**Who it is for**
- Small warehouses and factory stores that order from a catalogue and have no automation staff. They want pallets moved without a driver.

**Product**
- Two driverless fork trucks on one platform: a counterbalanced truck, and a slim stacker with support legs.

**Loads**
- Counterbalanced truck: 1,500 kg at a 500 mm load centre. Only its forks may reach under the load.
- Stacker: 1,400 kg at 600 mm.
- Euro pallets, 1,200 x 800 x 144 mm, entered from the 800 mm end through two openings 227 mm wide and 100 mm high. Pallets stand in rows, 100 mm apart.
- The counterbalanced truck takes standard forks (ISO 2328 class 2, carriage 407 mm high).

**Lifting**
- Forks of both trucks reach 2,700 mm or more.
- The counterbalanced truck lifts to 1,300 mm without growing taller, for work under mezzanines.
- Laden lifting at 90 mm/s or faster.

**Travel**
- 1.3 m/s or faster on level indoor concrete.
- Stops within 1.5 m from full speed, with the rated load carried low.
- Stays braked without power.
- Charges with nobody present.

**Size and mass**
- Passes a fire door 1,200 mm wide and 2,300 mm high, mast down.
- Fits a goods lift that takes 3,000 mm of length and a 2,800 kg truck.

**Standard**
- ISO 3691-4 for driverless trucks.

**Making and cost**
- 200 of each truck a year.
- We are a steel fabricator. No single tool may cost more than €8,000, and we have no foundry.
- Factory cost: at most €40,000 for the counterbalanced truck and €30,000 for the stacker.

**Design reasoning**

I call the counterbalanced truck A and the stacker B. The cost aim says that whatever can be the same on both must be the same: one steered drive unit, one hydraulic pack, one panel of controllers and one sensor head. Masts, forks, chassis, idle wheels, batteries and covers differ, and so do the drive unit's brake and the pack's oil tank.

**What the pallet row allows**

B's legs could run beside the pallet or under it. The rows leave 100 mm between pallets, and a leg that houses rollers 68 wide is itself 110 wide, so the legs go under, on the forks' own centres at 190 each side. Each fork is then an upside-down channel, 180 wide and 55 deep, that closes over its leg. Lowered, its top is at 90 mm, which leaves 10 in the pallet's opening. The leg's top is at 80 and the fork's underside at 82. Two 80 mm rollers in a rocking bogie share each leg's load. When a bogie tips 5 degrees, a roller rises about 4 mm, more than the 2 available, so the fork has a window over each roller.

A may put only its forks under the load. Its load wheels stand beside the mast, and the fork's face is only 135 ahead of their axle.

**Keeping A's tail on the floor**

The rated load pulls at 135 + 500 = 635 mm: 1,500 x 0.635 = 953 kg m. I estimate 1,487 kg m behind the axle for the empty truck. Over a wheelbase of 1,120, that leaves (1,487 - 953) / 1.12 = 477 kg on the drive wheel. More ballast would help, but the goods lift caps the mass. The ballast is about 800 kg. One casting would need a pattern and a foundry, so it becomes 14 slabs cut from plate, the heaviest about 166 kg.

**Three stages under a 2.3 m door**

On A, a two-stage mast with free lift is the cheaper choice. With the sensor head above it, the door allows rails of about 2,117 mm. Its moving stage would have to rise about 1,140 to bring the forks to 2,700. That leaves some 870 between its rollers, and every further 100 mm of reach takes 100 off that. A catalogue truck will meet higher racks too, so I pay for a third stage: the rollers stay 900 apart, and the forks reach 3,317 with a mast of 2,162. A central ram first lifts the carriage by chains at 2 : 1, to 1,517, inside the closed mast. Then two outer rams lift the other stages. Laden, the central ram needs about 139 bar and the outer pair 166, so one pump runs them in the right order without a sequence valve.

B has no mezzanine work, so it needs no free-lift ram. Its two moving stages and its carriage rise together as 1 : 2 : 3, and a stroke of 970 takes the forks from 90 to 3,000. The rams carry about 49 kN; two 45 mm rods give 60 kN at 190 bar. The most loaded chain carries about 15.6 kN against a breaking load of 100.

The pump gives 7.5 l/min. On A's 55 mm rod that is 53 mm/s, so 105 at the forks, the slowest of the three lifts.

A's mast hangs on trunnions at 845 and is held at its head by two tie rods. Tilt cylinders would add cost for a movement nobody asked for.

**One drive unit for both**

Two driven wheels would steer by their difference in speed, but need two motors, gearboxes and controllers. I use one steered wheel of 230 mm. A 6 N m motor through 19.8 : 1 gives about 110 N m after losses, or 957 N at the tread. Rolling A laden takes some 780 N at 2 % of its weight. At 2,400 rpm the truck does 1.46 m/s.

Turning the wheel at rest under A's empty tail (1,328 kg) takes about 0.6 x 13,000 x 0.019 = 150 N m. The servo gives 270 through a 50 : 1 head and an 18 : 88 gear pair. A four-point slewing bearing carries the unit, and the traction motor lifts out through its bore.

**Stopping without tipping**

A spring-applied brake holds each truck without power. On B, 16 N m at the motor would brake the empty truck at 31 % of its weight, and it lifts its legs at about 29. So the springs alone give 11 N m, or 21 %. A second coil adds the rest only with 300 kg or more on low forks.

On A the laden tail limits the grip, so each load wheel has a 125 N m brake of its own. It needs current to brake: if it failed closed with the forks high, it could tip the truck. Above 500 mm the safety controller leaves these brakes off and allows 0.3 m/s. Without power, the drive wheel's brake alone would need about 2 m, over the 1.5 allowed. So a capacitor buffer beside A's panel feeds the safety controller, the height encoders and the load wheel brakes until the truck stands: about 70 W for 1.5 s, or 105 J of its 200.

**Building two hundred of each**

No dies, so the structure is cut, folded or sawn steel, welded in jigs and powder-coated. The highly loaded pieces are S355; steel covers, shelves and ballast are S235. Rolled mast section would save welding, and I would take it from a stockist. Without one, the moving rails are channel with flange strips welded on. Roller tracks are milled after welding, because welding pulls them out of line, and the roller pivots are shimmed to the finished frame.

B's forks are 8 mm sheet, folded, with 20 mm ribs. A's are bought forgings, drilled for a sensor lead. Injection moulds for the pale shells would break the tool limit, so they are vacuum-formed ABS with draft and large radii. Chain sheaves are turned C45 on needle bearings; cable pulleys are turned acetal. Rams, rollers, chains, gearbox, motors, batteries, scanners and controllers are bought.

**Cables and service**

Hose and bus cables bend at no less than 7.5 times their diameter where they move. On A both cross a pulley on the middle stage, and the cables go on over the yoke. On B only cables move: a link carrier takes them to the middle stage, and a pulley to the carriage. The traction motor's leads hang down the steering axis, where they twist.

The order is: weld, mill and coat; load wheels; ballast; drive unit, hydraulics and electrics; mast stages and carriage with their rams; chains; covers last. A's mast is built beside the truck and goes on whole. A's 230 kg battery rolls out of either door on ball units, once two screws behind the shell are out. B's slides out rearward, but only once the shell and one rib are off. I accept that for a narrow body.

A charges through an inductive receiver, B through rear contacts, each at 60 A.

**Check against the brief**

- Payload: to be tested on A, missed on B. By statics A keeps 477 kg on its tail. A Euro pallet's centre lies at 600 mm, though, and there A should carry only about 1,300. So A is delivered with its safety controller set to 1,300: it ends a heavier lift by the pack's pressure, at 135 bar in the free lift and 164 above it. These lie 10 % over what 1,300 kg needs, so up to about 1,470 could pass, which still leaves some 360 kg on the tail. The setting for 1,500 is only for sites where no load is over 1,000 mm long. Whether 1,300 on Euro pallets is enough has still to be asked of the buyer; if not, A's ballast must be worked out again within the goods lift's 2,800 kg. On B I estimate 263 MPa at the worst fork weld and 10 mm of sag at the tips. S355 yields at only 1.3 times that, too little for a weld that every lift loads: the ribs must grow at the heel. Their size has still to be worked out for fatigue and proved by overload and endurance tests, and may cost play in the pallet's openings. The model doesn't have these larger ribs yet, and B is not released without them.
- Pallets: met by A; on B the play must still be checked with the larger ribs. Class 2 forks: met, with one notch per fork, set for Euro pallets.
- Lift height: met, 3,317 and 3,000. Lift inside the closed mast: met, 1,517.
- Lift speed: met by pump flow, 105 mm/s at worst.
- Travel speed: met, 1.46 m/s.
- Stopping: to be tested. I expect 1.1 m for A and 0.9 for B. With its buffer, A should need no more than 1.1 without power too; that stop must be tested with the supply cut at full speed.
- Braked without power: met. Unattended charging: met.
- Door: met. A is 1,009 wide and 2,255 high. B is 1,084 over its mast lamps and 2,068 high.
- Length: met, 2,680 and 1,698.
- Mass: to be weighed. The budgets are 2,325 and 740 kg; my sums of the pieces run higher, near 2,480 and 905, still under the limit.
- ISO 3691-4: to be tested. Stop buttons on both sides, scanners and height encoders feed a two-channel safety controller.
- Cost and tool limit: not costed. Before release, both parts lists must be priced for 200 a year, and each forming mould and welding jig held against the €8,000. The shared units, cut ballast, welded rails and formed shells serve both limits.

design.py (build123d, millimetres) builds the pieces and their assembly, and ends with product, the parts list, where each made piece names the folder of its shop programs. Its other words: bodies: what moves as one, the first standing still; joins: how the copies of a body hold; joints: a tree, each at 0 in the pose drawn; couples: gears, screws, belts and cables; rolls: how it runs on the floor; cables: drawn only; order: each copy with the way it comes from, and how far; show: about six seconds of the product at work; along: threaded on before the wire is fixed; carries: the load of its use; yearly: how many are made in a year; spec: the ratings, loads, sizes and flows of such a product; drives: what moves each axis; tools: tool points with their payload. Part 1 of 6:

FILE: design.py
"""Two driverless pallet trucks of one platform: A is counterbalanced, B stands on support legs.

Each truck has its own frame: x toward the fork tips, y to the left, z up from the floor.
Flat pieces are drawn in XY from the truck's datum, and stand on z = 0.
"""
import math
from collections import defaultdict

from build123d import *


TRUCK_A = Rot(0, 0, -90)
B_STANDS_AT = (1180, -1635, 0)
TRUCK_B = Pos(*B_STANDS_AT) * Rot(0, 0, 180)
A_PAYLOAD, A_LOAD_CENTRE, B_PAYLOAD, B_LOAD_CENTRE = 1500, 500, 1400, 600
UP, DOWN, FRONT, REAR, LEFT, RIGHT = (0, 0, 1), (0, 0, -1), (1, 0, 0), (-1, 0, 0), (0, 1, 0), (0, -1, 0)
BASE = (Align.CENTER, Align.CENTER, Align.MIN)

# ---- ISO metric threads, ISO 273 clearance holes, heads and nuts
PITCH = {3: 0.5, 4: 0.7, 5: 0.8, 6: 1, 8: 1.25, 10: 1.5, 12: 1.75, 14: 1.5, 16: 2, 18: 1, 20: 2.5, 22: 1.5}
CLEAR = {3: 3.2, 4: 4.5, 5: 5.5, 6: 6.6, 8: 9, 10: 11, 12: 13.5, 16: 17.5, 20: 22}
CAP_HEAD = {3: (5.5, 2.5), 4: (7, 3), 5: (8.5, 4), 6: (10, 5), 8: (13, 6), 10: (16, 8), 12: (18, 10)}  # across, key
BUTTON_HEAD = {5: (9.5, 2.75, 3), 6: (10.5, 3.3, 4), 8: (14, 4.4, 5)}  # across, high, key
NUT = {16: (24, 14.8), 20: (30, 18)}
SUNK_HEAD = {10: (22.4, 6.2, 6)}  # across, high, key
THIN_NUT_H = 8
WASHER = {6: (24, 2), 12: (48, 4)}  # end washers: across, thick
DOWEL_D, DOWEL_OVER = 8, 0.014  # ISO 2338, m6
DOWEL_FIT, DOWEL_SLOT, DOWEL_TURN = 8.02, (9, 8.1), 30  # the slot is long and wide
SENSOR_THREAD, BUTTON_HOLE, LAMP_THREAD, LAMP_STUD = 18, 22.5, 10, 10  # M18 x 1 sensors; IEC 60947-5-1 panel hole

# ---- masts: rails, rollers, sheaves and chains of both trucks
RAIL_FLANGE, RAIL_WALL, STRIP_W, STRIP_TAPER, NOTCH_HALF = 40, 12, 25, 60, 48  # a strip's ends run out at STRIP_TAPER degrees beside a roller
# combined bearings 4.059 and 4.057: diameters of tyre, race, pivot and shim; height over the pivot's shoulder, the tyre's width, the pivot's length
A_MAST_ROLLER = dict(tyre=101.2, race=67, pivot=50, shim=62, height=33, width=28, length=13)
B_MAST_ROLLER = dict(tyre=77.7, race=53, pivot=40, shim=50, height=29, width=23, length=11.7)
SIDE_ROLLER_D, SIDE_ROLLER_L, SIDE_ROLLER_OUT, PIVOT_BEVEL, PIVOT_PLAY, SHIM_T, ROLLER_PLAY = 22, 18, 3, 6, 0.2, 0.7, 0.3
A_ROLLER_GAP, B_ROLLER_GAP = (round(SHIM_T + roller["height"] + ROLLER_PLAY, 1) for roller in (A_MAST_ROLLER, B_MAST_ROLLER))  # from web to web
A_STEP, A_STAGGER, B_STEP, B_STAGGER = A_ROLLER_GAP + RAIL_WALL, 22, B_ROLLER_GAP + RAIL_WALL, 18  # each stage lies so much further out, and further back
CHAIN_H, CHAIN_W, CHAIN_PIN = 15, 33, 6  # leaf chain LH1066 of ISO 4347: 15.875 pitch, 100 kN
SHEAVE_TREAD, SHEAVE_D, SHEAVE_W, SHEAVE_GROOVE = 85, 110, 44, CHAIN_W + 2  # the tread is over five pitches
SHEAVE_R = (SHEAVE_TREAD + CHAIN_H) / 2
HOSE, BUS, LINE_PITCH, PULLEY_R = 12, 6.5, 14, 90  # DN6 hose and bus cable are bent to 7.5 d where they move
CLAMP_SIZE, CLAMP_SCREWS, CLAMP_SEAT = (68, 24, 18), [(-26, 0), (26, 0)], 11
CLAMP_LINE = CLAMP_SIZE[2] / 2
NEEDLE_D, NEEDLE_W, PIN_D, PIN_HOLE = 42, 30, 30, 30.1  # needle bearing RNA 6905
CHEEK_T, CHEEK_W, CHEEK_DROP, CHEEK_GAP = 12, 80, 65, SHEAVE_W + 1
PIN_L = CHEEK_GAP + 2 * CHEEK_T
LUG_W, LUG_T, LUG_REACH = 40, 30, 20
ANCHOR_HEAD, ANCHOR_STUD, ANCHOR_SET = 40, 85, 20  # the stud sets each chain by 12 either way
TIE_T, A_HEAD_T, A_ROLLER_PLATE_T, B_ROLLER_PLATE_T, STRAP_T = 12, 35, 20, 25, 10
TAB_L, TAB_PLAY, TAB_SHORT, PEG_W = 40, 0.2, 3, 22  # tabs place the chassis plates in their floor for welding
STAGE_CHAIN_Y, RAM_D, RAM_PORT_Z = 200, 60, 90

# ---- drive unit of both trucks, from the floor under its steering axis
WHEEL_D, WHEEL_W, WHEEL_WEB, WHEEL_PCD = 230, 75, (8, 20), 80
AXLE_Z, LAYSHAFT_Y, HELICAL_RATIO, BEVEL_RATIO = WHEEL_D / 2, 62, 4.3, 4.6
CASE_D, CASE_Z, CASE_TOP, SWEEP_D = 250, 236, 282, 284
GEAR_MODULE, RING_TEETH, PINION_TEETH, RING_T, RING_BORE, BACKLASH = 3, 88, 18, 25, 196, 0.2
PINION_W, PINION_BORE, KEY_W, KEY_TO = 28, 19, 6, 12.3  # DIN 6885 key
STEER_Y = GEAR_MODULE * (RING_TEETH + PINION_TEETH) / 2
SLEW_Z, SLEW_H, SLEW_STEP, SLEW_BORE, SLEW_RACE = CASE_TOP + RING_T, 30, 4, 156, 200
SLEW_OUTER_PCD, SLEW_INNER_PCD, MOTOR_PCD, BRAKE_PCD, RELEASE_PCD, ENCODER_PCD, STEER_PCD = 226, 180, 138, 112, 96, 56, 110
DRIVE_PLATE_Z, DRIVE_PLATE_T, DRIVE_PLATE_X, WEB_T = SLEW_Z + SLEW_H + SLEW_STEP, 20, 140, 20
WEB_YS, WEB_SCREW_XS = (-155, 220), (-110, 110)
MOTOR_D, MOTOR_H, BRAKE_H, ENCODER_H, ROTOR_SHAFT, ROTOR_END = 140, 238, 45, 30, 20, 14
MOTOR_FLANGE, MOTOR_SPIGOT, STEER_SPIGOT = SLEW_BORE - 4, 60, 50  # the traction motor lifts out through the slewing bearing
ANGLE_TURN = 9 * 360 / RING_TEETH  # the steering's safety encoder meshes nine teeth on from the servo
ANGLE_HOLE, ANGLE_PCD, ANGLE_FLANGE, ANGLE_H, ANGLE_SHAFT = 62, 74, 86, 70, 12  # its pinion passes through the hole

# ---- power pack and electrics of both trucks
PACK_W, PACK_H, BLOCK_L, A_TANK_L, B_TANK_L, PUMP_MOTOR_L, PACK_SCREW_Y = 120, 140, 70, 375, 330, 220, 41
BLOCK_H, VALVE_Y, PUMP_AXIS, PUMP_MOTOR_D, TANK_NECK, TANK_BEAD = 110, 35, 62, 114, 84, 90
PANEL_W, PANEL_H, PANEL_T, SPACER_L = 680, 230, 6, 55
PANEL_SCREWS = [(u, v) for u in (-200, 200) for v in (15, PANEL_H - 15)]
UNIT_FOOT, UNIT_INSET = 6, 7
UNITS = {  # middle on the panel, then width, height, depth
    "Traction controller": ((-272, 115), (120, 155, 50)), "Steering controller": ((-160, 115), (80, 130, 45)),
    "Pump controller": ((-68, 115), (80, 130, 50)), "Contactor": ((12, 180), (56, 90, 60)), "Fuse": ((12, 57), (72, 100, 35)),
    "Safety controller": ((110, 160), (118, 130, 55)), "Converter": ((200, 115), (56, 120, 35)), "Computer": ((286, 115), (100, 190, 55))}
TERMINALS = {"Traction controller": 5, "Steering controller": 3, "Pump controller": 3, "Contactor": 1, "Fuse": 3, "Converter": 2}  # in each of two rows
SOCKET_PITCH = 25  # leaves room to turn an M12 plug's nut
SOCKETS = {piece: [((u - (columns - 1) / 2) * SOCKET_PITCH, (v - (rows - 1) / 2) * SOCKET_PITCH) for v in range(rows) for u in range(columns)]
           for piece, (columns, rows) in {"Traction controller": (3, 2), "Steering controller": (2, 2), "Pump controller": (2, 2), "Contactor": (2, 1),
                                          "Safety controller": (5, 4), "Computer": (4, 6)}.items()}
BOARD_PLUGS = {"supply": (-40, -33), "stop loops": (-38, 33), "drivers": (1, 33), "contactor": (-18, -33), "brakes": (14, -33), "valve": (32, 33)}
BOARD_AT, BOARD_W, BOARD_H, BOARD_T, BOARD_LIFT = (112, 47), 114, 84, 1.6, 10
FAN_W, FAN_D, FAN_PLATE_T, FAN_DROP, FAN_YS, FAN_SCREWS = 120, 38, 4, 72, (-75, 75), [(u, v) for u in (-52.5, 52.5) for v in (-52.5, 52.5)]
VENT_L, VENT_W, VENT_PITCH, VENT_ROWS = 120, 8, 15, 8  # the fans blow outside air over the panel; it leaves past the drive wheel
PRESSURE_PORT, PRESSURE_SENSOR_L = (0, -PACK_W / 2, 90), 42
BOARD_HOLES = [(u * (BOARD_W / 2 - 5), v * (BOARD_H / 2 - 5)) for u in (-1, 1) for v in (-1, 1)]
BOX_SIZE, HEIGHT_ENCODER_SIZE, PALLET_SENSOR_SIZE, CAMERA_SIZE = (54, 100, 85), (50, 84, 56), (94, 80, 22), (84, 48, 34)
BOX_BODY, BOX_END, BOX_ENTRY, BOX_SOCKETS = 28, 36, 35, [(u, w) for w in (20, 45, 70) for u in (-13, 13)]  # junction box, from its middle and its foot
SCANNER_W, SCANNER_H, SCANNER_SCREWS, SCANNER_SOCKET = 92, 45, [(x, y) for x in (-36, 36) for y in (-36, 36)], (10, 32)  # socket: long, down

# ---- sensor pole and head of both trucks, from the top of the pole's front face
POLE_W, POLE_D, POLE_WALL, POLE_SLOT = 100, 60, 4, (36, 72)
FLANGE_T, FLANGE_SCREWS, CABLE_WAY = 10, [(-POLE_D / 2 + x, y) for x in (-25, 25) for y in (-72, 72)], 44
HEAD_X, HEAD_Y, HEAD_H, HEAD_T, HEAD_CHEEK_T = (-120, 30), 82, 90, 6, 4
POSTS, POST_H, LIDAR_X, LIDAR_SCREW_Y = [(x, y) for x in (-66, 0) for y in (-68, 68)], 78, -84, 36
HEAD_CAMERA_X, CAMERA_SCREW, ANTENNA_AT, LAMP_PAD_T = 14, 34, (18, 68), 10
REAR_CAMERA_AT, REAR_CAMERA_DIP, REAR_CAMERA_LEAD, POLE_FITTING_Z = (-86, -54), 30, (-78, 0), 1400
SHELL_RIB_Y, SHELL_RIB_T, SHELL_DRAFT, POLE_DECK_Y, POLE_DECK_T = 234, 12, 3, 250, 10

# ---- truck A: mast; x = 0 is the load axle
A_RAIL_D, A_RAIL_Z, A_MAST_TOP, A_ROLLER_ZS = 124, 90, 2162, (60, 960)
A_INNER_FRONT, A_INNER_WEB, A_RAIL_L = 60, 244, A_MAST_TOP - A_RAIL_Z
A_INNER_BACK, A_INNER_TIP = A_INNER_FRONT - A_RAIL_D, A_INNER_WEB - RAIL_FLANGE
A_MIDDLE_BACK, A_OUTER_BACK = A_INNER_BACK - A_STAGGER, A_INNER_BACK - 2 * A_STAGGER
A_OUTER_Y = A_INNER_WEB + 2 * A_STEP
A_MAST = dict(depth=A_RAIL_D, length=A_RAIL_L, stagger=A_STAGGER, roller=A_MAST_ROLLER, roller_zs=A_ROLLER_ZS)
A_RAIL_SCREW, A_BUFFER_AT, BUFFER_D, BUFFER_L = (32, 35), (30, 170), 22, 27  # the screw: before the rail's middle, and from its end
A_RAM, A_MAIN_STROKE, A_FREE_STROKE = (-150, 295), 900, 730  # strokes
A_LOW_TIE_Z, A_LOW_TIE_T, A_MID_TIE_Z, A_SEAT_T, A_FOOT_T = (A_RAIL_Z, 330), 15, (830, 930), 25, 20
A_FREE_X, A_FREE_CHAIN_Y, A_FREE_D, A_FREE_TOP, A_YOKE_Z = A_INNER_BACK + LUG_REACH + SHEAVE_R, 84, 70, 1136, 2010
A_SADDLE_Z, A_SADDLE_Y, A_SADDLE_T, A_STRAP_L, A_STRAP_SCREW_Y = 840, 56, 20, 43, 46
A_YOKE_Y, A_YOKE_T = A_FREE_CHAIN_Y - CHEEK_GAP / 2, 20
A_SHEAVE_X = A_INNER_BACK - A_LOW_TIE_T - LUG_REACH - SHEAVE_R
A_OUTER_TIE_X, A_OUTER_TIE_T, A_OUTER_TIE_Z, A_GUIDE_Z = A_SHEAVE_X - SHEAVE_R - LUG_REACH, 25, (1905, 2000), 760
A_PULLEY_X, A_PULLEY_DROP, A_TIE_DIP = A_INNER_BACK - TIE_T - CLAMP_LINE - PULLEY_R, PULLEY_R + 11, 75
A_HOSE_CLAMP_ZS, A_CABLE_CLAMP_Z = (1875, 900), 842  # on the outer and the inner stage
A_BRACKET_T, A_LAMP, A_BUZZER, A_STOP_Z, A_BRACKET_SCREWS = 12, (-112, 1987), (-217, 2047), 1438, [(-116, 1914), (-116, 2064)]
A_TRUNNION, TRUNNION_D, TRUNNION_BAR, TRUNNION_COLLAR, BLOCK_T = (-80, 845), 40, 50, 12, 50
A_ROD_TOP, A_ROD_FOOT, ROD_D, ROD_STUD, ROD_STUD_IN = (-190, 1855), (-472, 912), 28, 120, 30
CLEVIS_W, CLEVIS_L, CLEVIS_HOLE, CLEVIS_STUD, ROD_GAPS = 32, 64, 16.1, 17, (60, 30)  # DIN 71752; bare thread at foot and top
ROD_SPAN = math.dist(A_ROD_TOP, A_ROD_FOOT)
ROD_L = round(ROD_SPAN - 2 * CLEVIS_L - sum(ROD_GAPS))

# ---- truck A: carriage and forks, at the top of the free lift
A_LUG_REACH = 24  # the forks' hooks pass before the rails
A_PLATE_X, A_PLATE_T, A_BACK_T, A_PLATE_Y = A_FREE_X + SHEAVE_R + A_LUG_REACH, 15, 12, 385
A_PLATE_Z, A_PLATE_H, A_WINDOW_Z = 1548, 407, (1727, 1854)  # ISO 2328 class 2
A_PLATE_TOP, A_PLATE_FACE = A_PLATE_Z + A_PLATE_H, A_PLATE_X + A_PLATE_T
A_CARRIAGE_ROLLER_ZS, A_CARRIAGE_LUG_Z, A_BAR_HOLES = (1620, 2030), 1655, [(148, 1905), (296, 1905)]
A_FORK_Y, A_FORK_W, A_FORK_T, A_FORK_Z, A_FORK_END, A_FORK_TOP = 221, 100, 40, 1517, 1321, 2000
A_TIP_T, A_TIP_L, A_TIP_SCREW_Y, A_LEAD_BORE = 35, 25, 32, 10
A_SENSOR_AT, A_SENSOR_SCREW = (100, 1600), 17
A_STOP_PLATE_AT, A_STOP_PLATE_SCREWS = (326, 1597), [(y, z) for y in (-28, 28) for z in (-20, 20)]
A_BOX_AT, A_ENCODER_AT, A_MAIN_ENCODER_AT, A_CABLE_Y = (148, 1740), (-18, 148), (-135, 110), A_FREE_CHAIN_Y + CHEEK_GAP

# ---- truck A: chassis and covers
A_DRIVE_X, A_HALF, A_TAIL, A_CORNER_R, A_SKIRT_T, A_SIDE_T = -1120, 480, -1330, 200, 8, 6
A_FLOOR_Z, A_FLOOR_T, A_FLOOR_FRONT = 86, 25, -206
A_FLOOR_TOP = A_FLOOR_Z + A_FLOOR_T
A_SILL_TOP, A_SILL_REAR, A_SKIRT_TOP, SEAM = 206, -912, 347, 2
A_APRON_X, A_APRON_TOP, A_BEAM_X, A_SHELF_Z = -400, 460, -420, 690
A_FRONT_WALL_X, A_REAR_WALL_X, A_WALL_T, A_DECK_Z, A_POLE_DECK_Z = -550, -836, 12, 995, 930
A_TOWER_Y, A_TOWER_T, A_TOWER_X, A_TOWER_TOP, A_BLOCK_H, A_BLOCK_SCREW_XS = 398, 25, (-178, 22), 800, 95, (-135, -10)
A_WHEEL_D, A_WHEEL_W, A_WHEEL_Y, HUB_D, HUB_L, HUB_LIP, TYRE_PRESS = 210, 100, 400, 140, 94, 4, 0.1
A_AXLE_Z, AXLE_D, AXLE_SPIGOT = A_WHEEL_D / 2, 40, 50
INNER_BEARING, OUTER_BEARING, CAP_D, CAP_T, CAP_PCD = (80, 18), (90, 23), 134, 4, 106  # 6208 and 6308: outside, width
WHEEL_BRAKE_D, WHEEL_BRAKE_L, WHEEL_BRAKE_PCD, CARRIER_D, AXLE_KEY, AXLE_WASHER = 120, 38, 104, 124, (12, 4), (50, 6)
AXLE_GROOVE_W, AXLE_GROOVE_FLOOR = 12, 14  # for the brake's lead; its M8 plug passes through the spigot
A_DOOR_X, A_DOOR_Z, A_LOCK_Z = (-832, -609), (232, 837), 808
A_DOOR_MID = sum(A_DOOR_X) / 2
A_DOOR_SLOTS = [(-790, 758), (-686, 758), (-758, 708), (-655, 708)]
A_CREASE, A_GRILLE = ((-1008, A_SKIRT_TOP), (-379, 258)), (-947, 762)
A_TIE_BEAM_Z, A_PACK_Y, A_POLE_X, A_POLE_TOP, A_PANEL_Z = (843, 930), 115, -940, 2080, 690
A_CAPACITOR_AT, A_CAPACITOR_SIZE, A_CAPACITOR_SOCKETS = (-405, 770), (80, 130, 50), [(0, 25), (0, -25)]  # on the rear wall, beside the panel; sockets: in, out
A_CHARGER_AT, A_CHARGER_SIZE, A_CHARGER_SCREWS = (-118, 488), (164, 240, 82), [(x, z) for x in (-66, 66) for z in (-104, 104)]
A_LOW_LAMP, A_SCANNER_AT, A_FOOT_AT, A_FOOT_Z = (0, 434), (-1200, 380), (-960, 430), 36
A_SCANNER_LEAD, LEAD_HOLE = (-962, 225), 21  # an M12 plug passes, through its grommet
A_SEAT_NOTCH, A_SCANNER_SEAT_T = (A_SCANNER_AT[0] + SCANNER_W / 2 + 4, A_SCANNER_AT[1] - SCANNER_W / 2 - 6), 6
SHOE_D, SHOE_Z, SHOE_T, SHOE_LEG_T, SHOE_STEP, FENDER_T = 76, 10, 20, 25, 22, 5
SHOE_NECK, SHOE_SCREW_IN = (52, 86), 104  # inward from the scanner's middle
A_STRAP_AT, EARTH_STRAP_W, EARTH_STRAP_T = (-950, -180), 16, 3
A_TOWER_TAB_XS, A_WALL_PEG_YS, A_PAD_ANGLE = (-365, -255), (-330, 330), 11
A_BALLAST_T, A_BALLAST_COUNT, A_BALLAST_RODS = 90, 6, [(-905, 350), (-1110, 350)]
A_BLOCK_BALLAST, A_BLOCK_BALLAST_AT = (460, 510, A_BALLAST_T), (A_REAR_WALL_X - A_WALL_T - A_BALLAST_T / 2, 150)  # size, and a screw
A_TAIL_BALLAST, A_TAIL_BALLAST_AT = (440, 245, 50), (-1293, A_BLOCK_BALLAST_AT[1])
A_BATTERY_SIZE, A_BATTERY_Z, A_BATTERY_SCREWS = (210, 790, 550), 236, [(-120, 640), (120, 640)]
A_PACKER_T, BALL_UNIT_H, BALL_STUD = 10, 24, 8  # the battery rolls straight out of either door
A_BATTERY_X = A_REAR_WALL_X + A_PACKER_T + A_BATTERY_SIZE[0] / 2
A_BALL_UNITS = [(A_BATTERY_X + x, y) for x in (-70, 70) for y in range(-370, 371, 185)]
A_DECK_TOP, A_DECK_WALL, A_DECK_SCREW_Y, A_DECK_BUTTON = 1030, 3.6, 290, (-795, -330)
A_KEY_AT = (-715, 330)  # beside the left stop button
A_DECK_SCREWS = [(x - A_WALL_T / 2, s * A_DECK_SCREW_Y) for x in (A_FRONT_WALL_X, A_REAR_WALL_X) for s in (-1, 1)]
# white shells: front edge, half width there, bottom, top at the front edge, tail at the bottom, lean, top slope, corner and edge radius, wall
A_SHELL = dict(front=-870, half=473, bottom=350, top=992, tail=-1324, lean=8.5, slope=3, corner=195, edge=30, wall=3)
A_SHELL_SCREW_ZS = (420, 880)
A_FAN_X, A_FAN_Z = -1172, A_POLE_DECK_Z - FAN_DROP

# ---- truck B: mast; x = 0 is the base tube's front. Each stage stands B_RISE above the last
B_RAIL_D, B_RAIL_Z, B_RAIL_L, B_ROLLER_ZS = 100, 95, 1740, (60, 720)
B_INNER_FRONT, B_INNER_WEB, B_RISE, B_STROKE = -2, 322, 204, 970  # stroke
B_INNER_BACK, B_INNER_TIP = B_INNER_FRONT - B_RAIL_D, B_INNER_WEB - RAIL_FLANGE
B_MIDDLE_BACK, B_OUTER_BACK, B_OUTER_Y = B_INNER_BACK - B_STAGGER, B_INNER_BACK - 2 * B_STAGGER, B_INNER_WEB + 2 * B_STEP
B_MAST = dict(depth=B_RAIL_D, length=B_RAIL_L, stagger=B_STAGGER, roller=B_MAST_ROLLER, roller_zs=B_ROLLER_ZS)
B_SPINE_T, B_BRIDGE_SIZE = 20, (10, 30, 400)  # flat bars behind the outer and the moving rails
B_INNER_TIE_X = B_INNER_BACK + 4  # the inner stage's tie and head pass the carrier's trough
B_MIDDLE_Z, B_INNER_Z = B_RAIL_Z + B_RISE, B_RAIL_Z + 2 * B_RISE
B_MIDDLE_TOP, B_INNER_TOP = B_MIDDLE_Z + B_RAIL_L, B_INNER_Z + B_RAIL_L
B_MIDDLE_HEAD_T, B_INNER_HEAD_T = 50, 45
B_RAM, B_INNER_TIE_Z, B_INNER_TIE_T, B_MIDDLE_TIE_H = (-165, 320), (540, 720), 15, 106
B_SHEAVE_X, B_TOP_SHEAVE_X = B_INNER_TIE_X - LUG_REACH - SHEAVE_R, -56
B_OUTER_TIE_X, B_OUTER_TIE_T, B_OUTER_TIE_Z = B_SHEAVE_X - SHEAVE_R - LUG_REACH, 20, (1572, 1657)
B_DROP_X, B_DROP_T, B_DROP_Z, B_DROP_SCREW_Y, B_GUSSET_L = B_TOP_SHEAVE_X - SHEAVE_R - LUG_REACH, 20, 1800, 28, 58
B_BRACKET_T, B_LAMPS, B_STALK_L, B_MARKER_AT = 10, [(-113, 1684), (-113, 1744)], 45, (-237, 1635)
B_BRACKET_SCREW, B_KEYHOLE_AT = (-74, 1799), (-183, 1790)
B_LEAD_HOLES, B_CABLE_Y, B_LOOP_AT, B_LOOP_SLOT = [(-180, 1700), (-226, 1635)], -88, (-178, -150), (44, 21)
B_TIE_FLANGE_Z, B_CLAMP_Z = B_OUTER_TIE_Z[0] + 2, 60  # the clamps' height is on the middle stage's tie
# the link carrier stands between outer tie and middle stage; its bend, drawn at B_BEND_Z, rises half as fast as that stage
LINK_W, LINK_H, LINK_L, LINK_PITCH, LINK_Y, TROUGH_T, B_LINK_END_Z = 33, 15, 1680, 8, -256, 2.5, 1625
LINK_FRONT_X, LINK_REAR_X = B_MIDDLE_BACK + CLAMP_LINE, B_OUTER_TIE_X + CLAMP_LINE
LINK_R, LINK_TAIL, TROUGH_D, TROUGH_Z = (LINK_FRONT_X - LINK_REAR_X) / 2, 80, CLAMP_LINE + LINK_H / 2 + TROUGH_T, B_MIDDLE_Z + B_CLAMP_Z + 18
B_BEND_Z = (LINK_L - math.pi * LINK_R + B_LINK_END_Z + B_MIDDLE_Z + B_CLAMP_Z + CLAMP_SIZE[1]) / 2

# ---- truck B: carriage and forks
B_PLATE_X, B_PLATE_T, B_PLATE_Y, B_PLATE_Z = 29, 25, 388, (647, 887, 944)
B_FACE, B_CARRIAGE_Y = B_PLATE_X + B_PLATE_T, B_INNER_WEB - B_STEP
B_FORK_Y, B_FORK_W, B_FORK_H, B_FORK_T, B_FORK_R, B_FORK_Z = 190, 180, 55, 8, 15, 90 + 3 * B_RISE  # the bend is as tight as this plate takes
B_NOSE_X, B_FORK_END, B_NOSE_W, B_NOSE_T, B_TIP_SENSOR_X, B_TIP_SCREW_Y = 1075, 1170, 84, 4, 1135, 20
B_RIB_T, B_HEEL_STOP = 20, (100, 28, 15)  # the stop is wide, high and thick
B_RIB_Y = B_FORK_W / 2 - B_FORK_T - B_RIB_T
B_FORK_BEVEL, B_DOUBLER_T, B_DOUBLER_TOP, B_DOUBLER_LAND, B_DOUBLER_HOLE = 6, 25, 810, 14, 30  # the land takes a fillet of 12
B_CARRIAGE_ROLLER_ZS, B_POST_X, B_POST_Z = (762, 1322), B_TOP_SHEAVE_X + SHEAVE_R + LUG_REACH, (800, 1000)
B_ARM_REAR, B_ARM_TIE_Z, B_ARM_TIE_T = B_INNER_TIE_X + B_INNER_TIE_T + 3, (1040, 1140), 15
B_FORK_WINDOW = (56, 76)  # over each load roller
B_CAMERA_Z, B_FLAP_SENSOR_Z, B_BOX_AT = 739, 760, (-88, 830)
FLAP_Z, FLAP_L, FLAP_T, FLAP_OUT, FLAP_SCREWS = 848, 175, 3, 35, [(-16, -22), (16, -22)]  # its hinge's height; FLAP_OUT in degrees
HINGE_OFF, HINGE_R, HINGE_BASE_T, HINGE_HALF, HINGE_SCREWS = 8, 5, 3, 25, [(-40, -24), (40, -24)]
FLAP_IN = math.degrees(math.asin((HINGE_OFF + HINGE_R) / FLAP_L))  # past plumb, where its legs meet the carriage

# ---- truck B: chassis and covers
B_BASE_X, B_BASE_Z, B_BASE_H, B_BASE_WALL, B_TUBE_R, B_SIDE_T = (-140, 0), 25, 55, 10, 8, 6
B_BASE_TOP, B_HALF = B_BASE_Z + B_BASE_H, B_OUTER_Y + B_SIDE_T
B_LEG_W, B_LEG_WALL, B_LEG_END, B_LEG_TIP, B_CHEEK_T = 110, 12, 600, 805, 12
B_LEG_BEVEL = 10
B_BOGIE_X, B_BOGIE_HALF, B_BOGIE_T, B_ROLLER_D, B_ROLLER_W, B_CHEEK_Z = 700, 50, 8, 80, 68, 18
B_ROLLER_PIN, B_PIN_END, B_BOGIE_PIN, B_BOGIE_PIN_L, DIMPLE = 20, 16, 20, B_CHEEK_T + B_BOGIE_T, 2
B_BOGIE_W, BOGIE_SWING, PIN_PLAY = B_LEG_W - 2 * B_CHEEK_T - 1, 5, 0.04
B_WALL_X, B_WALL_T, B_WALL_Y, B_WALL_TOP, B_DRIVE_X = B_BASE_X[0], 6, 262, 1160, -290
B_WALL_SCREWS, B_WALL_SLOTS = [(-126, 290), (21, 290)], [(-151, 274), (70, 274)]
B_FLOOR_Z, B_FLOOR_T, B_BAR_Z, B_BAR_T, B_PANEL_Z = 140, 8, 1090, 10, 856
B_FLOOR_TOP = B_FLOOR_Z + B_FLOOR_T
B_SIDE_REAR, B_TAIL, B_CHAMFER, B_SKIRT_TOP = -375, -476, 40, 292
B_TAIL_Y = B_HALF - (B_SIDE_REAR - B_TAIL) / math.tan(math.radians(B_CHAMFER))
B_CASTOR_AT, CASTOR_D, CASTOR_TRAIL, CASTOR_T, CASTOR_SCREWS = (-288, 300), 100, 28, 4, [(x, y) for x in (-40, 40) for y in (-33, 33)]
B_HOOD_Z, B_HOOD_T, B_HOOD_ALONG = 133, 5, 58
GUARD_D, GUARD_WALL, GUARD_R, GUARD_Z, GUARD_X, GUARD_Y, GUARD_IN, GUARD_SCREWS = 25, 3, 50, 46, (-515, -180), 462, 372, [(-70, 52), (-116, 52)]
B_KEYPAD_AT, KEYPAD_SCREW, B_WINDOW_AT, B_BUTTON_AT = (-250, 786), 64, (-272, 1028), (-260, 290)
B_KEY_AT, B_BUTTON_SLOT, STOP_BRACKET_SPAN, STOP_BRACKET_T = (-320, -290), 34, (-288, -225, 80), 5  # span: rear, front, half width
B_POLE_X, B_POLE_TOP, B_POLE_SCREWS = B_OUTER_TIE_X - B_OUTER_TIE_T, 1893, [(-64, 1615), (64, 1615)]
B_FLOOR_HOLES, B_WALL_HOLE, B_SHELF_HOLE = [(-382, 358), (-382, -358), (-182, -200)], (-88, 94), (-300, -384)  # cable ways
B_PACK_AT, B_PUMP_PLATE_Y, B_ENCODER_AT = (-272, 515), 243, (-42, -88)
# the battery stands on a shelf level with the skirt, and slides out to the rear when shell and one rib are off
B_BATTERY_SIZE, B_BATTERY_AT, B_BATTERY_FOOT = (188, 192, 546), (-299, -266), (28, 8)
B_CHARGE_AT, B_CHARGE_SIZE, B_CHARGE_LEADS = (0, 215), (110, 70, 22), [(14, 215), (-14, 215)]
B_SHELL = dict(front=-203, half=404, bottom=294, top=1160, tail=-470, lean=1.8, slope=7, corner=135, edge=25, wall=3)
B_SHELL_SCREW_ZS, B_RIB_SCREW_ZS, B_KEYPAD_SLOT = (400, 1040), (175, 260), 12
B_FAN_X, B_FAN_Z = -382, B_BAR_Z + B_BAR_T - FAN_DROP

# ---- bought rams: barrel, the rod's diameter and its top above the barrel's foot as drawn, stroke, how far it is out
A_RAM_SIZES = dict(diameter=RAM_D, length=1850, rod=38, height=A_MAST_TOP - A_HEAD_T - A_RAIL_Z, stroke=A_MAIN_STROKE, out=0)
B_RAM_SIZES = dict(diameter=RAM_D, length=1620, rod=45, height=B_MIDDLE_TOP - B_MIDDLE_HEAD_T - B_RAIL_Z, stroke=B_STROKE, out=B_RISE)
FREE_RAM_SIZES = dict(diameter=A_FREE_D, length=A_FREE_TOP - A_RAIL_Z - A_SEAT_T, rod=55, height=A_YOKE_Z + CHEEK_DROP - A_RAIL_Z - A_SEAT_T,
                      stroke=A_FREE_STROKE, out=A_FREE_STROKE, eye=CHEEK_DROP)
FREE_RAM_SEAM_Z, FREE_RAM_PLUG = 173, (A_FREE_D / 2 - 1, 0, 45)
PISTON_H, GLAND_L = 30, 120
BALLAST_ROD_L, FOOT_BOLT_L, TIP_SENSOR_L = 590, 100, 22
A_BATTERY_TAPS = [((-A_BATTERY_SIZE[0] / 2, y, z - A_BATTERY_Z), REAR) for y, z in A_BATTERY_SCREWS]


# ================================================================ features
def outline(points):
    """A sketch through corners (x, y) or (x, y, radius)."""
    turn = sum(a[0] * b[1] - b[0] * a[1] for a, b in zip(points, points[1:] + points[:1]))
    with BuildSketch(mode=Mode.PRIVATE) as sketch:
        Polygon(*[p[:2] for p in (points if turn > 0 else points[::-1])], align=None)
        for p in points:
            if len(p) > 2:
                fillet(sketch.vertices().sort_by_distance((p[0], p[1], 0))[0], p[2])
    return sketch.sketch


def rectangle(x0, x1, y0, y1, radius=None):
    return outline([p + ((radius,) if radius else ()) for p in ((x0, y0), (x1, y0), (x1, y1), (x0, y1))])


def about_x(half):
    """Corners of one half, and their mirror image in the x axis."""
    return half + [(p[0], -p[1], *p[2:]) for p in half[::-1]]


def about_y(half):
    return half + [(-p[0], *p[1:]) for p in half[::-1]]


def pair_x(*points):
    return [(s * x, y) for x, y in points for s in (1, -1)]


def pair_y(*points):
    return [(x, s * y) for x, y in points for s in (1, -1)]


def around(centre, points):
    return [(centre[0] + x, centre[1] + y) for x, y in points]


def circle_of(diameter, count, first=0):
    angles = [math.radians(first + 360 * k / count) for k in range(count)]
    return [(diameter / 2 * math.cos(a), diameter / 2 * math.sin(a)) for a in angles]


def facing(at, way, x_dir=None):
    """The place whose z axis points along way."""
    return Plane(at, x_dir=x_dir, z_dir=way).location


def side(y):
    """For a plate drawn in x and z, whose left face lies at y."""
    return Plane.XZ.offset(-y).location


def sides(y, thickness):
    return [side(y + thickness), side(-y)]


def across(x):
    """For a plate drawn in y and z, whose rear face lies at x."""
    return Plane.YZ.offset(x).location


def level(z):
    return Pos(0, 0, z)


def drill(points, diameter):
    with Locations(*points):
        Cylinder(diameter / 2, 600, mode=Mode.SUBTRACT)


def bore(at, way, diameter, depth):
    """A hole from a face that looks along way."""
    with Locations(facing(at, way)):
        Cylinder(diameter / 2, depth, align=(Align.CENTER, Align.CENTER, Align.MAX), mode=Mode.SUBTRACT)


def tap(at, way, size, depth):
    """A blind thread, drilled three pitches deeper."""
    bore(at, way, size, depth)
    bore(at, way, round(size - PITCH[size], 1), depth + 3 * PITCH[size])


def cut(sketch):
    extrude(sketch, 300, both=True, mode=Mode.SUBTRACT)


def weld_bevel(edge, along, out, depth):
    """45 degrees across a piece's end. edge: a point of it; the piece runs on along, and the bevelled face looks out."""
    plane = Plane(edge, x_dir=along, z_dir=Vector(along).cross(Vector(out)))
    cut(plane * outline([(0, 0), (depth, 0), (0, -depth)]))


def slot(at, length, width, angle=0):
    with BuildSketch(mode=Mode.PRIVATE) as sketch:
        with Locations(at):
            SlotOverall(length, width, rotation=angle)
    cut(sketch.sketch)


def block(x0, x1, y0, y1, z0, z1, radius=None, mode=Mode.ADD):
    extrude(level(z0) * rectangle(x0, x1, y0, y1, radius), z1 - z0, dir=UP, mode=mode)


def boss(at, way, diameter, length, mode=Mode.ADD):
    with Locations(facing(at, way)):
        Cylinder(diameter / 2, length, align=BASE, mode=mode)


def turn(profile, mode=Mode.ADD):
    """Revolves (radius, z) corners about z."""
    revolve(Plane.XZ * outline(profile), Axis.Z, mode=mode)


def ring(inner, outer, z0, z1, edge=0.0, mode=Mode.ADD):
    a, b = inner / 2, outer / 2
    turn([(a, z0), (b - edge, z0), (b, z0 + edge), (b, z1 - edge), (b - edge, z1), (a, z1)] if edge else [(a, z0), (b, z0), (b, z1), (a, z1)], mode)


def tabs(xs, z, floor_t, thickness, length=TAB_L):
    """Under the edge of a plate that stands on a floor at height z."""
    for x in xs:
        block(x - length / 2, x + length / 2, z - floor_t + TAB_SHORT, z, 0, thickness)


def tab_slots(points, thickness):
    long, wide = TAB_L / 2 + TAB_PLAY, thickness / 2 + TAB_PLAY
    for x, y in points:
        cut(rectangle(x - long, x + long, y - wide, y + wide))


def strip(points, thickness, radius):
    """The section of a folded sheet: one face runs through points, the metal lies to their left."""
    points = [Vector(p) for p in points]
    ways = [(b - a).normalized() for a, b in zip(points, points[1:])]
    normals = [Vector(-w.Y, w.X) for w in ways]
    near, far = [tuple(points[0])[:2]], [tuple(points[0] + normals[0] * thickness)[:2]]
    for p, w0, w1, n0, n1 in zip(points[1:], ways, ways[1:], normals, normals[1:]):
        leftward = w0.cross(w1).Z > 0
        near.append((p.X, p.Y, radius + thickness * leftward))
        q = p + (n0 + n1) * (thickness / (1 + n0.dot(n1)))
        far.append((q.X, q.Y, radius + thickness * (not leftward)))
    return outline(near + [tuple(points[-1])[:2], tuple(points[-1] + normals[-1] * thickness)[:2]] + far[::-1])


def gear_outline(teeth):
    """20 degree involute teeth, the first on +x."""
    pitch = GEAR_MODULE * teeth / 2
    base, tip, root = pitch * math.cos(math.radians(20)), pitch + GEAR_MODULE, pitch - 1.25 * GEAR_MODULE
    involute = lambda r: math.tan(a := math.acos(min(base / r, 1))) - a
    half = lambda r: (math.pi * GEAR_MODULE / 2 - BACKLASH) / (2 * pitch) + involute(pitch) - involute(r)
    polar = lambda r, a: (r * math.cos(a), r * math.sin(a))
    start, step = max(base, root), 2 * math.pi / teeth
    with BuildSketch(mode=Mode.PRIVATE) as sketch:
        with BuildLine():
            for k in range(teeth):
                for s in (-1, 1):
                    ThreePointArc(*[polar(r, k * step + s * half(r)) for r in (start, (start + tip) / 2, tip)])
                    if start > root:
                        Line(polar(root, k * step + s * half(start)), polar(start, k * step + s * half(start)))
                ThreePointArc(*[polar(tip, k * step + s * half(tip)) for s in (-1, 0, 1)])
                ThreePointArc(*[polar(root, k * step + a) for a in (half(start), step / 2, step - half(start))])
        make_face()
    return sketch.sketch


# ================================================================ standard parts
def hexagon(across_flats, z0, height, mode=Mode.ADD):
    extrude(level(z0) * outline(circle_of(across_flats / math.cos(math.pi / 6), 6)), height, dir=UP, mode=mode)


def shank(size, length):
    turn([(0, -length), (size / 2 - 0.5, -length), (size / 2, 0.5 - length), (size / 2, 0), (0, 0)])


def make_cap_screw(size, length):
    head, key = CAP_HEAD[size]
    with BuildPart() as p:
        shank(size, length)
        turn([(0, 0), (head / 2, 0), (head / 2, 0.9 * size), (head / 2 - 0.1 * size, size), (0, size)])
        hexagon(key, 0.45 * size, size, Mode.SUBTRACT)
    return p.part


def make_button_screw(size, length):
    head, high, key = BUTTON_HEAD[size]
    with BuildPart() as p:
        shank(size, length)
        turn([(0, 0), (head / 2, 0), (head / 2, 0.15 * high), (0.38 * head, 0.7 * high), (0.24 * head, high), (0, high)])
        hexagon(key * 0.95, 0.4 * high, high, Mode.SUBTRACT)
    return p.part


def make_countersunk_screw(size, length):
    head, high, key = SUNK_HEAD[size]
    with BuildPart() as p:
        shank(size, length)
        turn([(0, -high), (size / 2, -high), (head / 2, 0), (0, 0)])
        hexagon(key, -0.6 * high, high, Mode.SUBTRACT)
    return p.part


def make_dowel(length):
    with BuildPart() as p:
        ring(0, DOWEL_D + DOWEL_OVER, 0, length, 0.8)
    return p.part


def make_set_screw(size, length):
    with BuildPart() as p:
        shank(size, length)
        hexagon(size / 2, -size / 2, size, Mode.SUBTRACT)
    return p.part


def make_nut(size, height=None):
    with BuildPart() as p:
        hexagon(NUT[size][0], 0, height or NUT[size][1])
        drill([(0, 0)], size)
    return p.part


def make_lock_nut():
    with BuildPart() as p:
        hexagon(18, 0, 10.8)
        turn([(0, 10.8), (8.45, 10.8), (8.45, 13), (7.2, 14.4), (0, 14.4)])
        drill([(0, 0)], 12)
    return p.part


def make_foot_bolt():
    with BuildPart() as p:
        shank(16, FOOT_BOLT_L)
        hexagon(NUT[16][0], 0, 10)
    return p.part


def make_stud(size, length):
    with BuildPart() as p:
        shank(size, length)
    return p.part


def make_washer(size):
    with BuildPart() as p:
        ring(CLEAR[size], WASHER[size][0], 0, WASHER[size][1])
    return p.part


def make_spacer(size, across_flats, length, stud):
    with BuildPart() as p:
        hexagon(across_flats, 0, length)
        shank(size, stud)
        bore((0, 0, length), UP, size, min(2 * size, length - 2))
    return p.part


# ================================================================ mast pieces of both trucks
def rail(depth, length, stagger, roller, roller_zs, hand=0):
    """A channel, open toward +y, with its tracks milled to the next stage's rollers. A moving one (hand 1 or -1) is bored for the pivots of its own."""
    track = (roller["tyre"] + ROLLER_PLAY) / 2
    with BuildPart() as p:
        extrude(outline(about_y([(depth / 2, 0), (depth / 2, RAIL_FLANGE), (track, RAIL_FLANGE), (track, RAIL_WALL)])), length)
        for z in roller_zs if hand else ():
            bore((hand * stagger, RAIL_WALL, z), LEFT, roller["pivot"], RAIL_WALL)
    return p.part


def make_a_rail():
    """It is turned end for end for the other side."""
    x, z = A_RAIL_SCREW
    with BuildPart() as p:
        add(rail(**A_MAST))
        for up in (z, A_RAIL_L - z):
            bore((x, 0, up), RIGHT, 8, RAIL_WALL)
    return p.part


def make_a_left_roller_rail():
    return rail(**A_MAST, hand=1)


def make_a_right_roller_rail():
    return rail(**A_MAST, hand=-1)


def make_b_rail():
    return rail(**B_MAST)


def make_b_left_roller_rail():
    return rail(**B_MAST, hand=1)


def make_b_right_roller_rail():
    return rail(**B_MAST, hand=-1)


def strip_span(mast, which):
    """A strip's ends on its rail, and the angles at which they run out."""
    low, high = mast["roller_zs"]
    return {"front": (0, mast["length"], 0, 0), "lower": (low + NOTCH_HALF, high - NOTCH_HALF, STRIP_TAPER, STRIP_TAPER),
            "upper": (high + NOTCH_HALF, mast["length"], STRIP_TAPER, 0)}[which]


def make_rail_strip(mast, which):
    """An outer flange of a moving rail; the rear one leaves room for the rollers."""
    start, end, *angles = strip_span(mast, which)
    low, high = (STRIP_W * math.tan(math.radians(angle)) for angle in angles)
    with BuildPart() as p:
        extrude(Plane.YZ * outline([(0, start), (STRIP_W, start + low), (STRIP_W, end - high), (0, end)]), RAIL_WALL / 2, both=True)
    return p.part


def flat_bar(thickness, width, length):
    with BuildPart() as p:
        block(-thickness / 2, thickness / 2, -width / 2, width / 2, 0, length)
    return p.part


def make_b_rail_spine():
    """Trebles the outer rail's rear flange, which the load and the stage chains pull on."""
    return flat_bar(B_SPINE_T, RAIL_FLANGE, B_RAIL_L)


def make_b_rail_bridge():
    """Carries a moving rail's rear flange past its upper roller."""
    return flat_bar(*B_BRIDGE_SIZE)


def make_roller_shim(pivot, shim, **_):
    """Picked from 0.1 to 2 thick, to suit the welded stage, before the pivot is welded in."""
    with BuildPart() as p:
        ring(pivot + 0.1, shim, 0, SHIM_T)
    return p.part


def make_roller_pivot(race, pivot, height, length, **_):
    """A combined bearing's core, with the side roller that runs on the next web. Its bevelled end is welded all round from the web's
    inner face, and dressed flush."""
    r, end, top = pivot / 2 - 0.025, max(SHIM_T - length, -RAIL_WALL), SHIM_T + height
    axle, face, half = top - SIDE_ROLLER_D / 2, top - SIDE_ROLLER_OUT, SIDE_ROLLER_L / 2
    with BuildPart() as p:
        turn([(0, end), (r - PIVOT_BEVEL, end), (r, end + PIVOT_BEVEL), (r, SHIM_T), (race / 2, SHIM_T), (race / 2, face - 1), (race / 2 - 1, face), (0, face)])
        block(-half - 1, half + 1, -SIDE_ROLLER_D / 2 - 1, SIDE_ROLLER_D / 2 + 1, top - SIDE_ROLLER_D - 1, top, mode=Mode.SUBTRACT)
        boss((-half, 0, axle), FRONT, SIDE_ROLLER_D, SIDE_ROLLER_L)
        boss((-half - 2, 0, axle), FRONT, 10, SIDE_ROLLER_L + 4)
    return p.part


def make_mast_roller(tyre, race, height, width, **_):
    """A combined bearing's tyre, with its rollers and seals; it runs on the flanges, and is off while the pivot is welded and the stage coated."""
    face = SHIM_T + height - SIDE_ROLLER_OUT
    with BuildPart() as p:
        ring(race, tyre, face - width, face, 1.5)
    return p.part


def make_sheave():
    a, b, r = SHEAVE_W / 2, SHEAVE_GROOVE / 2, NEEDLE_D / 2 - 0.01  # N7 seat
    with BuildPart() as p:
        turn(about_x([(r, a - 1), (r + 1, a), (SHEAVE_D / 2 - 1, a), (SHEAVE_D / 2, a - 1), (SHEAVE_D / 2, b), (SHEAVE_TREAD / 2, b)]))
    return p.part


def line_pulley(radius, lines):
    """Runs dry on its pin, with a groove for each line."""
    r, rim, half = PIN_D / 2 + 0.1, radius + max(lines) / 2 + 1, SHEAVE_W / 2
    with BuildPart() as p:
        turn(about_x([(r, half - 1), (r + 1, half), (rim - 1, half), (rim, half - 1)]))
        for k, d in enumerate(lines):
            z = (k - 1) * LINE_PITCH
            ring(2 * radius - d, 2 * rim + 2, z - (d + 1) / 2, z + (d + 1) / 2, mode=Mode.SUBTRACT)
    return p.part


HOSE_LINES, CABLE_LINES = (BUS, HOSE, BUS), (BUS, BUS, BUS)


def make_hose_pulley():
    return line_pulley(PULLEY_R, HOSE_LINES)


def make_cable_sheave():
    return line_pulley(SHEAVE_R, CABLE_LINES)


def make_line_clamp(lines):
    """Two shells, drawn as one, squeeze three lines that run along y"""
    w, h, d = CLAMP_SIZE
    with BuildPart() as p:
        block(-w / 2, w / 2, -h / 2, h / 2, 0, d, 2)
        for k, line in enumerate(lines):
            bore(((k - 1) * LINE_PITCH, h / 2, CLAMP_LINE), LEFT, line - 0.3, h)
        drill(CLAMP_SCREWS, CLEAR[6])
        for x, y in CLAMP_SCREWS:
            bore((x, y, d), UP, 11, d - CLAMP_SEAT)
    return p.part


def make_needle_bearing():
    with BuildPart() as p:
        ring(PIN_D + 0.04, NEEDLE_D, -NEEDLE_W / 2, NEEDLE_W / 2, 0.3)
    return p.part


def pin(diameter, length, thread=None):
    with BuildPart() as p:
        ring(0, diameter, -length / 2, length / 2, 1)
        for s in (1, -1) if thread else ():
            tap((0, 0, s * length / 2), (0, 0, s), thread, 2 * thread)
    return p.part


def make_sheave_pin():
    with BuildPart() as p:
        add(pin(PIN_D, PIN_L))
        for s in (1, -1):  # the lock screw's tip enters one of these
            bore((-PIN_D / 2, 0, s * (CHEEK_GAP + CHEEK_T) / 2), REAR, CLEAR[6], PIN_D)
    return p.part

def cheek(*top):
    """top: its corners above the pin, from the front."""
    half = CHEEK_W / 2
    with BuildPart() as p:
        extrude(outline([(-half, -half, half - 5), (half, -half, half - 5), *top]), CHEEK_T)
        drill([(0, 0)], PIN_HOLE)
        bore((-half, 0, CHEEK_T / 2), REAR, 6, half)  # for the screw that locks the pin
    return p.part


def make_sheave_cheek():
    return cheek(*pair_x((CHEEK_W / 2, CHEEK_DROP)))


def make_pulley_cheek():
    half, lead = CHEEK_W / 2, 26  # it leans forward to the head
    return cheek((half, 20), *around((lead, 0), pair_x((half, A_PULLEY_DROP))), (-half, 20))


def anchor_lug(reach):
    with BuildPart() as p:
        extrude(outline(about_x([(-reach, LUG_W / 2), (LUG_W - LUG_REACH, LUG_W / 2, 10)])), LUG_T)
        drill([(0, 0)], CLEAR[16])
    return p.part


def make_anchor_lug():
    return anchor_lug(LUG_REACH)


def make_a_carriage_lug():
    return anchor_lug(A_LUG_REACH)


def make_chain_anchor():
    with BuildPart() as p:
        block(-10, 10, -CHAIN_W / 2, CHAIN_W / 2, 0, ANCHOR_HEAD)
        shank(16, ANCHOR_STUD)
        boss((0, -CHAIN_W / 2 - 1, ANCHOR_HEAD - 10), LEFT, CHAIN_PIN, CHAIN_W + 2)
    return p.part


def make_ram_barrel(diameter, length, rod, stroke, **_):
    piston_z = length - GLAND_L - stroke - PISTON_H
    with BuildPart() as p:
        ring(0, diameter, 0, length, 2)
        ring(diameter - 2, diameter + 1, length - 62, length - 60, mode=Mode.SUBTRACT)
        bore((0, 0, length), UP, rod + 0.1, length - piston_z)
        boss((0, 0, piston_z), UP, diameter - 10, stroke + PISTON_H, Mode.SUBTRACT)
        bore((0, 0, 0), DOWN, 12, 24)
        bore((-diameter / 2, 0, RAM_PORT_Z), REAR, 16.7, diameter / 2 + 4)  # G3/8
        boss((0, 0, RAM_PORT_Z), UP, 8, piston_z - RAM_PORT_Z, Mode.SUBTRACT)
    return p.part


def make_free_ram_barrel():
    with BuildPart() as p:
        add(make_ram_barrel(**FREE_RAM_SIZES))
        ring(A_FREE_D - 2, A_FREE_D + 1, FREE_RAM_SEAM_Z, FREE_RAM_SEAM_Z + 2, mode=Mode.SUBTRACT)
        boss(FREE_RAM_PLUG, FRONT, 16, 2, Mode.SUBTRACT)
        bore(FREE_RAM_PLUG, FRONT, 8, 14)
    return p.part


def make_ram_rod(diameter, length, rod, height, stroke, out, eye=None):
    """Hangs from z = 0, with its piston at the lower end."""
    end = length - GLAND_L - stroke - PISTON_H + out - height
    with BuildPart() as p:
        ring(0, rod, end, 0, 1)
        ring(0, diameter - 10.1, end, end + PISTON_H)
        bore((0, 0, 0), UP, 12, 28)
        if eye:
            bore((0, rod, -eye), LEFT, PIN_HOLE, 2 * rod)
    return p.part


# ================================================================ drive unit, but for the wheel
WHEEL_SCREWS, MOTOR_SCREWS = circle_of(WHEEL_PCD, 5, 90), circle_of(MOTOR_PCD, 4, 45)
RING_SCREWS, SLEW_SCREWS = circle_of(SLEW_OUTER_PCD, 6), circle_of(SLEW_INNER_PCD, 6)
BRAKE_SCREWS, ENCODER_SCREWS, STEER_SCREWS = circle_of(BRAKE_PCD, 3), circle_of(ENCODER_PCD, 2, 90), circle_of(STEER_PCD, 4, 45)
RELEASE_SCREWS, ANGLE_SCREWS = circle_of(RELEASE_PCD, 2, 90), circle_of(ANGLE_PCD, 3)
ANGLE_AT = circle_of(2 * STEER_Y, 1, 90 + ANGLE_TURN)[0]
WEB_SCREWS = [(x, y) for y in WEB_YS for x in WEB_SCREW_XS]
RING_DOWELS, SLEW_DOWELS = circle_of(SLEW_OUTER_PCD, 2, DOWEL_TURN), circle_of(SLEW_INNER_PCD, 2, DOWEL_TURN)  # they set the steering gears' centres
RING_DOWEL_L, DOWEL_L, DOWEL_IN = 50, 32, 14


def make_drive_wheel():
    """Its z axis is the axle, and points to the gearbox."""
    half, (web0, web1) = WHEEL_W / 2, WHEEL_WEB
    with BuildPart() as p:
        turn([(20, web0), (80, web0), (86, -half), (WHEEL_D / 2, -half, 6), (WHEEL_D / 2, half, 6), (86, half), (84, web1), (20, web1)])
        drill(WHEEL_SCREWS, CLEAR[12])
    return p.part


def make_gearbox_case():
    with BuildPart() as p:
        ring(0, CASE_D, CASE_Z, CASE_TOP, 2)
        boss((0, 42, AXLE_Z), LEFT, 140, 76)
        block(-55, 55, 44, 106, AXLE_Z, CASE_Z + 1, 12)
        boss((0, 42, AXLE_Z), LEFT, 50.1, 68, Mode.SUBTRACT)
        boss((0, 75, AXLE_Z), LEFT, 124, 16, Mode.SUBTRACT)
        boss((0, LAYSHAFT_Y, 154), UP, 30, 22.4, Mode.SUBTRACT)
        boss((0, LAYSHAFT_Y, 154), UP, 24.1, 114, Mode.SUBTRACT)
        boss((0, LAYSHAFT_Y, 240.8), UP, 104, 16.4, Mode.SUBTRACT)
        boss((0, 0, 240.95), UP, 26, CASE_TOP, Mode.SUBTRACT)
        bore((0, 0, CASE_TOP), UP, MOTOR_SPIGOT, 3)
        for points, diameter, depth in ((MOTOR_SCREWS, 6, 18), (RING_SCREWS, 8, 18), (RING_DOWELS, DOWEL_D, DOWEL_IN)):
            for x, y in points:
                bore((x, y, CASE_TOP), UP, diameter, depth)
    return p.part


def make_gearbox_output():
    """Wheel flange, shaft and crown wheel."""
    web0, web1 = WHEEL_WEB
    with BuildPart() as p:
        turn([(0, web0), (19.95, web0), (19.95, web1), (55, web1), (55, web1 + 16), (25, web1 + 16), (25, 76), (60, 76), (60, 90), (25, 90),
              (25, 109.8), (0, 109.8)])
        for x, y in WHEEL_SCREWS:
            bore((x, y, web1), DOWN, 12, 16)
    return p.part


def make_gearbox_layshaft():
    """Bevel pinion below, helical wheel above."""
    with BuildPart() as p:
        turn([(0, 155), (11, 155), (13, 176), (12, 176), (12, 241), (50, 241), (50, 257), (12, 257), (12, 267), (0, 267)])
    return p.part


def make_gearbox_input():
    with BuildPart() as p:
        ring(ROTOR_END + 0.02, 23, 241, CASE_TOP - 3)
        cut(rectangle(0, 9.3, -2.52, 2.52))
    return p.part


def make_motor_stator():
    with BuildPart() as p:
        ring(0, MOTOR_FLANGE, 0, 12)
        ring(0, MOTOR_SPIGOT - 0.02, -2.5, 0)
        ring(0, MOTOR_D, 12, MOTOR_H, 3)
        for z in range(90, 211, 20):
            ring(MOTOR_D - 8, MOTOR_D + 2, z, z + 10, mode=Mode.SUBTRACT)
        drill([(0, 0)], ROTOR_SHAFT + 0.06)
        ring(0, 81, 44.8, 205.2, mode=Mode.SUBTRACT)
        drill(MOTOR_SCREWS, CLEAR[6])
        for x, y in MOTOR_SCREWS:
            boss((x, y, 12), UP, 13, MOTOR_H, Mode.SUBTRACT)
        for x, y in BRAKE_SCREWS:
            bore((x, y, MOTOR_H), UP, 6, 15)
    return p.part


def make_motor_rotor():
    with BuildPart() as p:
        ring(0, ROTOR_SHAFT, -3, MOTOR_H + BRAKE_H + 20)
        ring(0, 80, 45, 205)
        ring(0, ROTOR_END, -35, -3)
        block(0, 9, -2.5, 2.5, -32, -7)  # DIN 6885 keys, for the gearbox and for the brake
        block(0, 12.5, -3, 3, MOTOR_H + 2, MOTOR_H + 16)
    return p.part


def make_brake():
    """Its two release screws draw the armature off the disc, so that a dead truck can be pushed."""
    with BuildPart() as p:
        ring(ROTOR_SHAFT + 8, 128, 0, BRAKE_H, 1.5)
        ring(0, 98, 3.8, 12.2, mode=Mode.SUBTRACT)
        drill(BRAKE_SCREWS, CLEAR[6])
        for x, y in ENCODER_SCREWS:
            bore((x, y, BRAKE_H), UP, 4, 12)
        for x, y in RELEASE_SCREWS:
            boss((x, y, BRAKE_H), UP, 10, 10)
            bore((x, y, BRAKE_H + 10), UP, 5, 4)
    return p.part


def make_brake_disc():
    with BuildPart() as p:
        ring(ROTOR_SHAFT + 0.02, 95, 4, 12)
        cut(rectangle(0, 12.8, -3.02, 3.02))
    return p.part


def make_motor_encoder():
    with BuildPart() as p:
        ring(0, 68, 0, ENCODER_H, 1.5)
        bore((0, 0, 0), DOWN, ROTOR_SHAFT + 1, 23)
        drill(ENCODER_SCREWS, CLEAR[4])
    return p.part


def dowel_seats(first, second):
    """A reamed hole for one dowel, and for the other a slot that points at it."""
    drill([first], DOWEL_FIT)
    slot(second, *DOWEL_SLOT, DOWEL_TURN)


def make_ring_gear():
    with BuildPart() as p:
        extrude(gear_outline(RING_TEETH), RING_T)
        drill([(0, 0)], RING_BORE)
        drill(RING_SCREWS, CLEAR[8])
        dowel_seats(*RING_DOWELS)
    return p.part


def make_pinion():
    with BuildPart() as p:
        extrude(gear_outline(PINION_TEETH), PINION_W)
        drill([(0, 0)], PINION_BORE)
        cut(rectangle(0, KEY_TO, -KEY_W / 2, KEY_W / 2))
    return p.part


def make_slewing_outer_ring():
    r = SLEW_RACE / 2 + 0.05
    with BuildPart() as p:
        turn([(r, 0), (CASE_D / 2, 0), (CASE_D / 2, SLEW_H), (r, SLEW_H), (r, 22), (r + 5, 17), (r, 12)])
        drill(RING_SCREWS, CLEAR[8])
        dowel_seats(*RING_DOWELS)
        for x, y in RING_SCREWS:
            bore((x, y, SLEW_H), UP, 14, 9)
    return p.part


def make_slewing_inner_ring():
    r, top = SLEW_RACE / 2, SLEW_H + SLEW_STEP
    with BuildPart() as p:
        turn([(SLEW_BORE / 2, SLEW_STEP), (r, SLEW_STEP), (r, 12), (r + 5, 17), (r, 22), (r, top), (SLEW_BORE / 2, top)])
        for x, y in SLEW_SCREWS:
            bore((x, y, top), UP, 8, 20)
        for x, y in SLEW_DOWELS:
            bore((x, y, top), UP, DOWEL_D, DOWEL_IN)
    return p.part
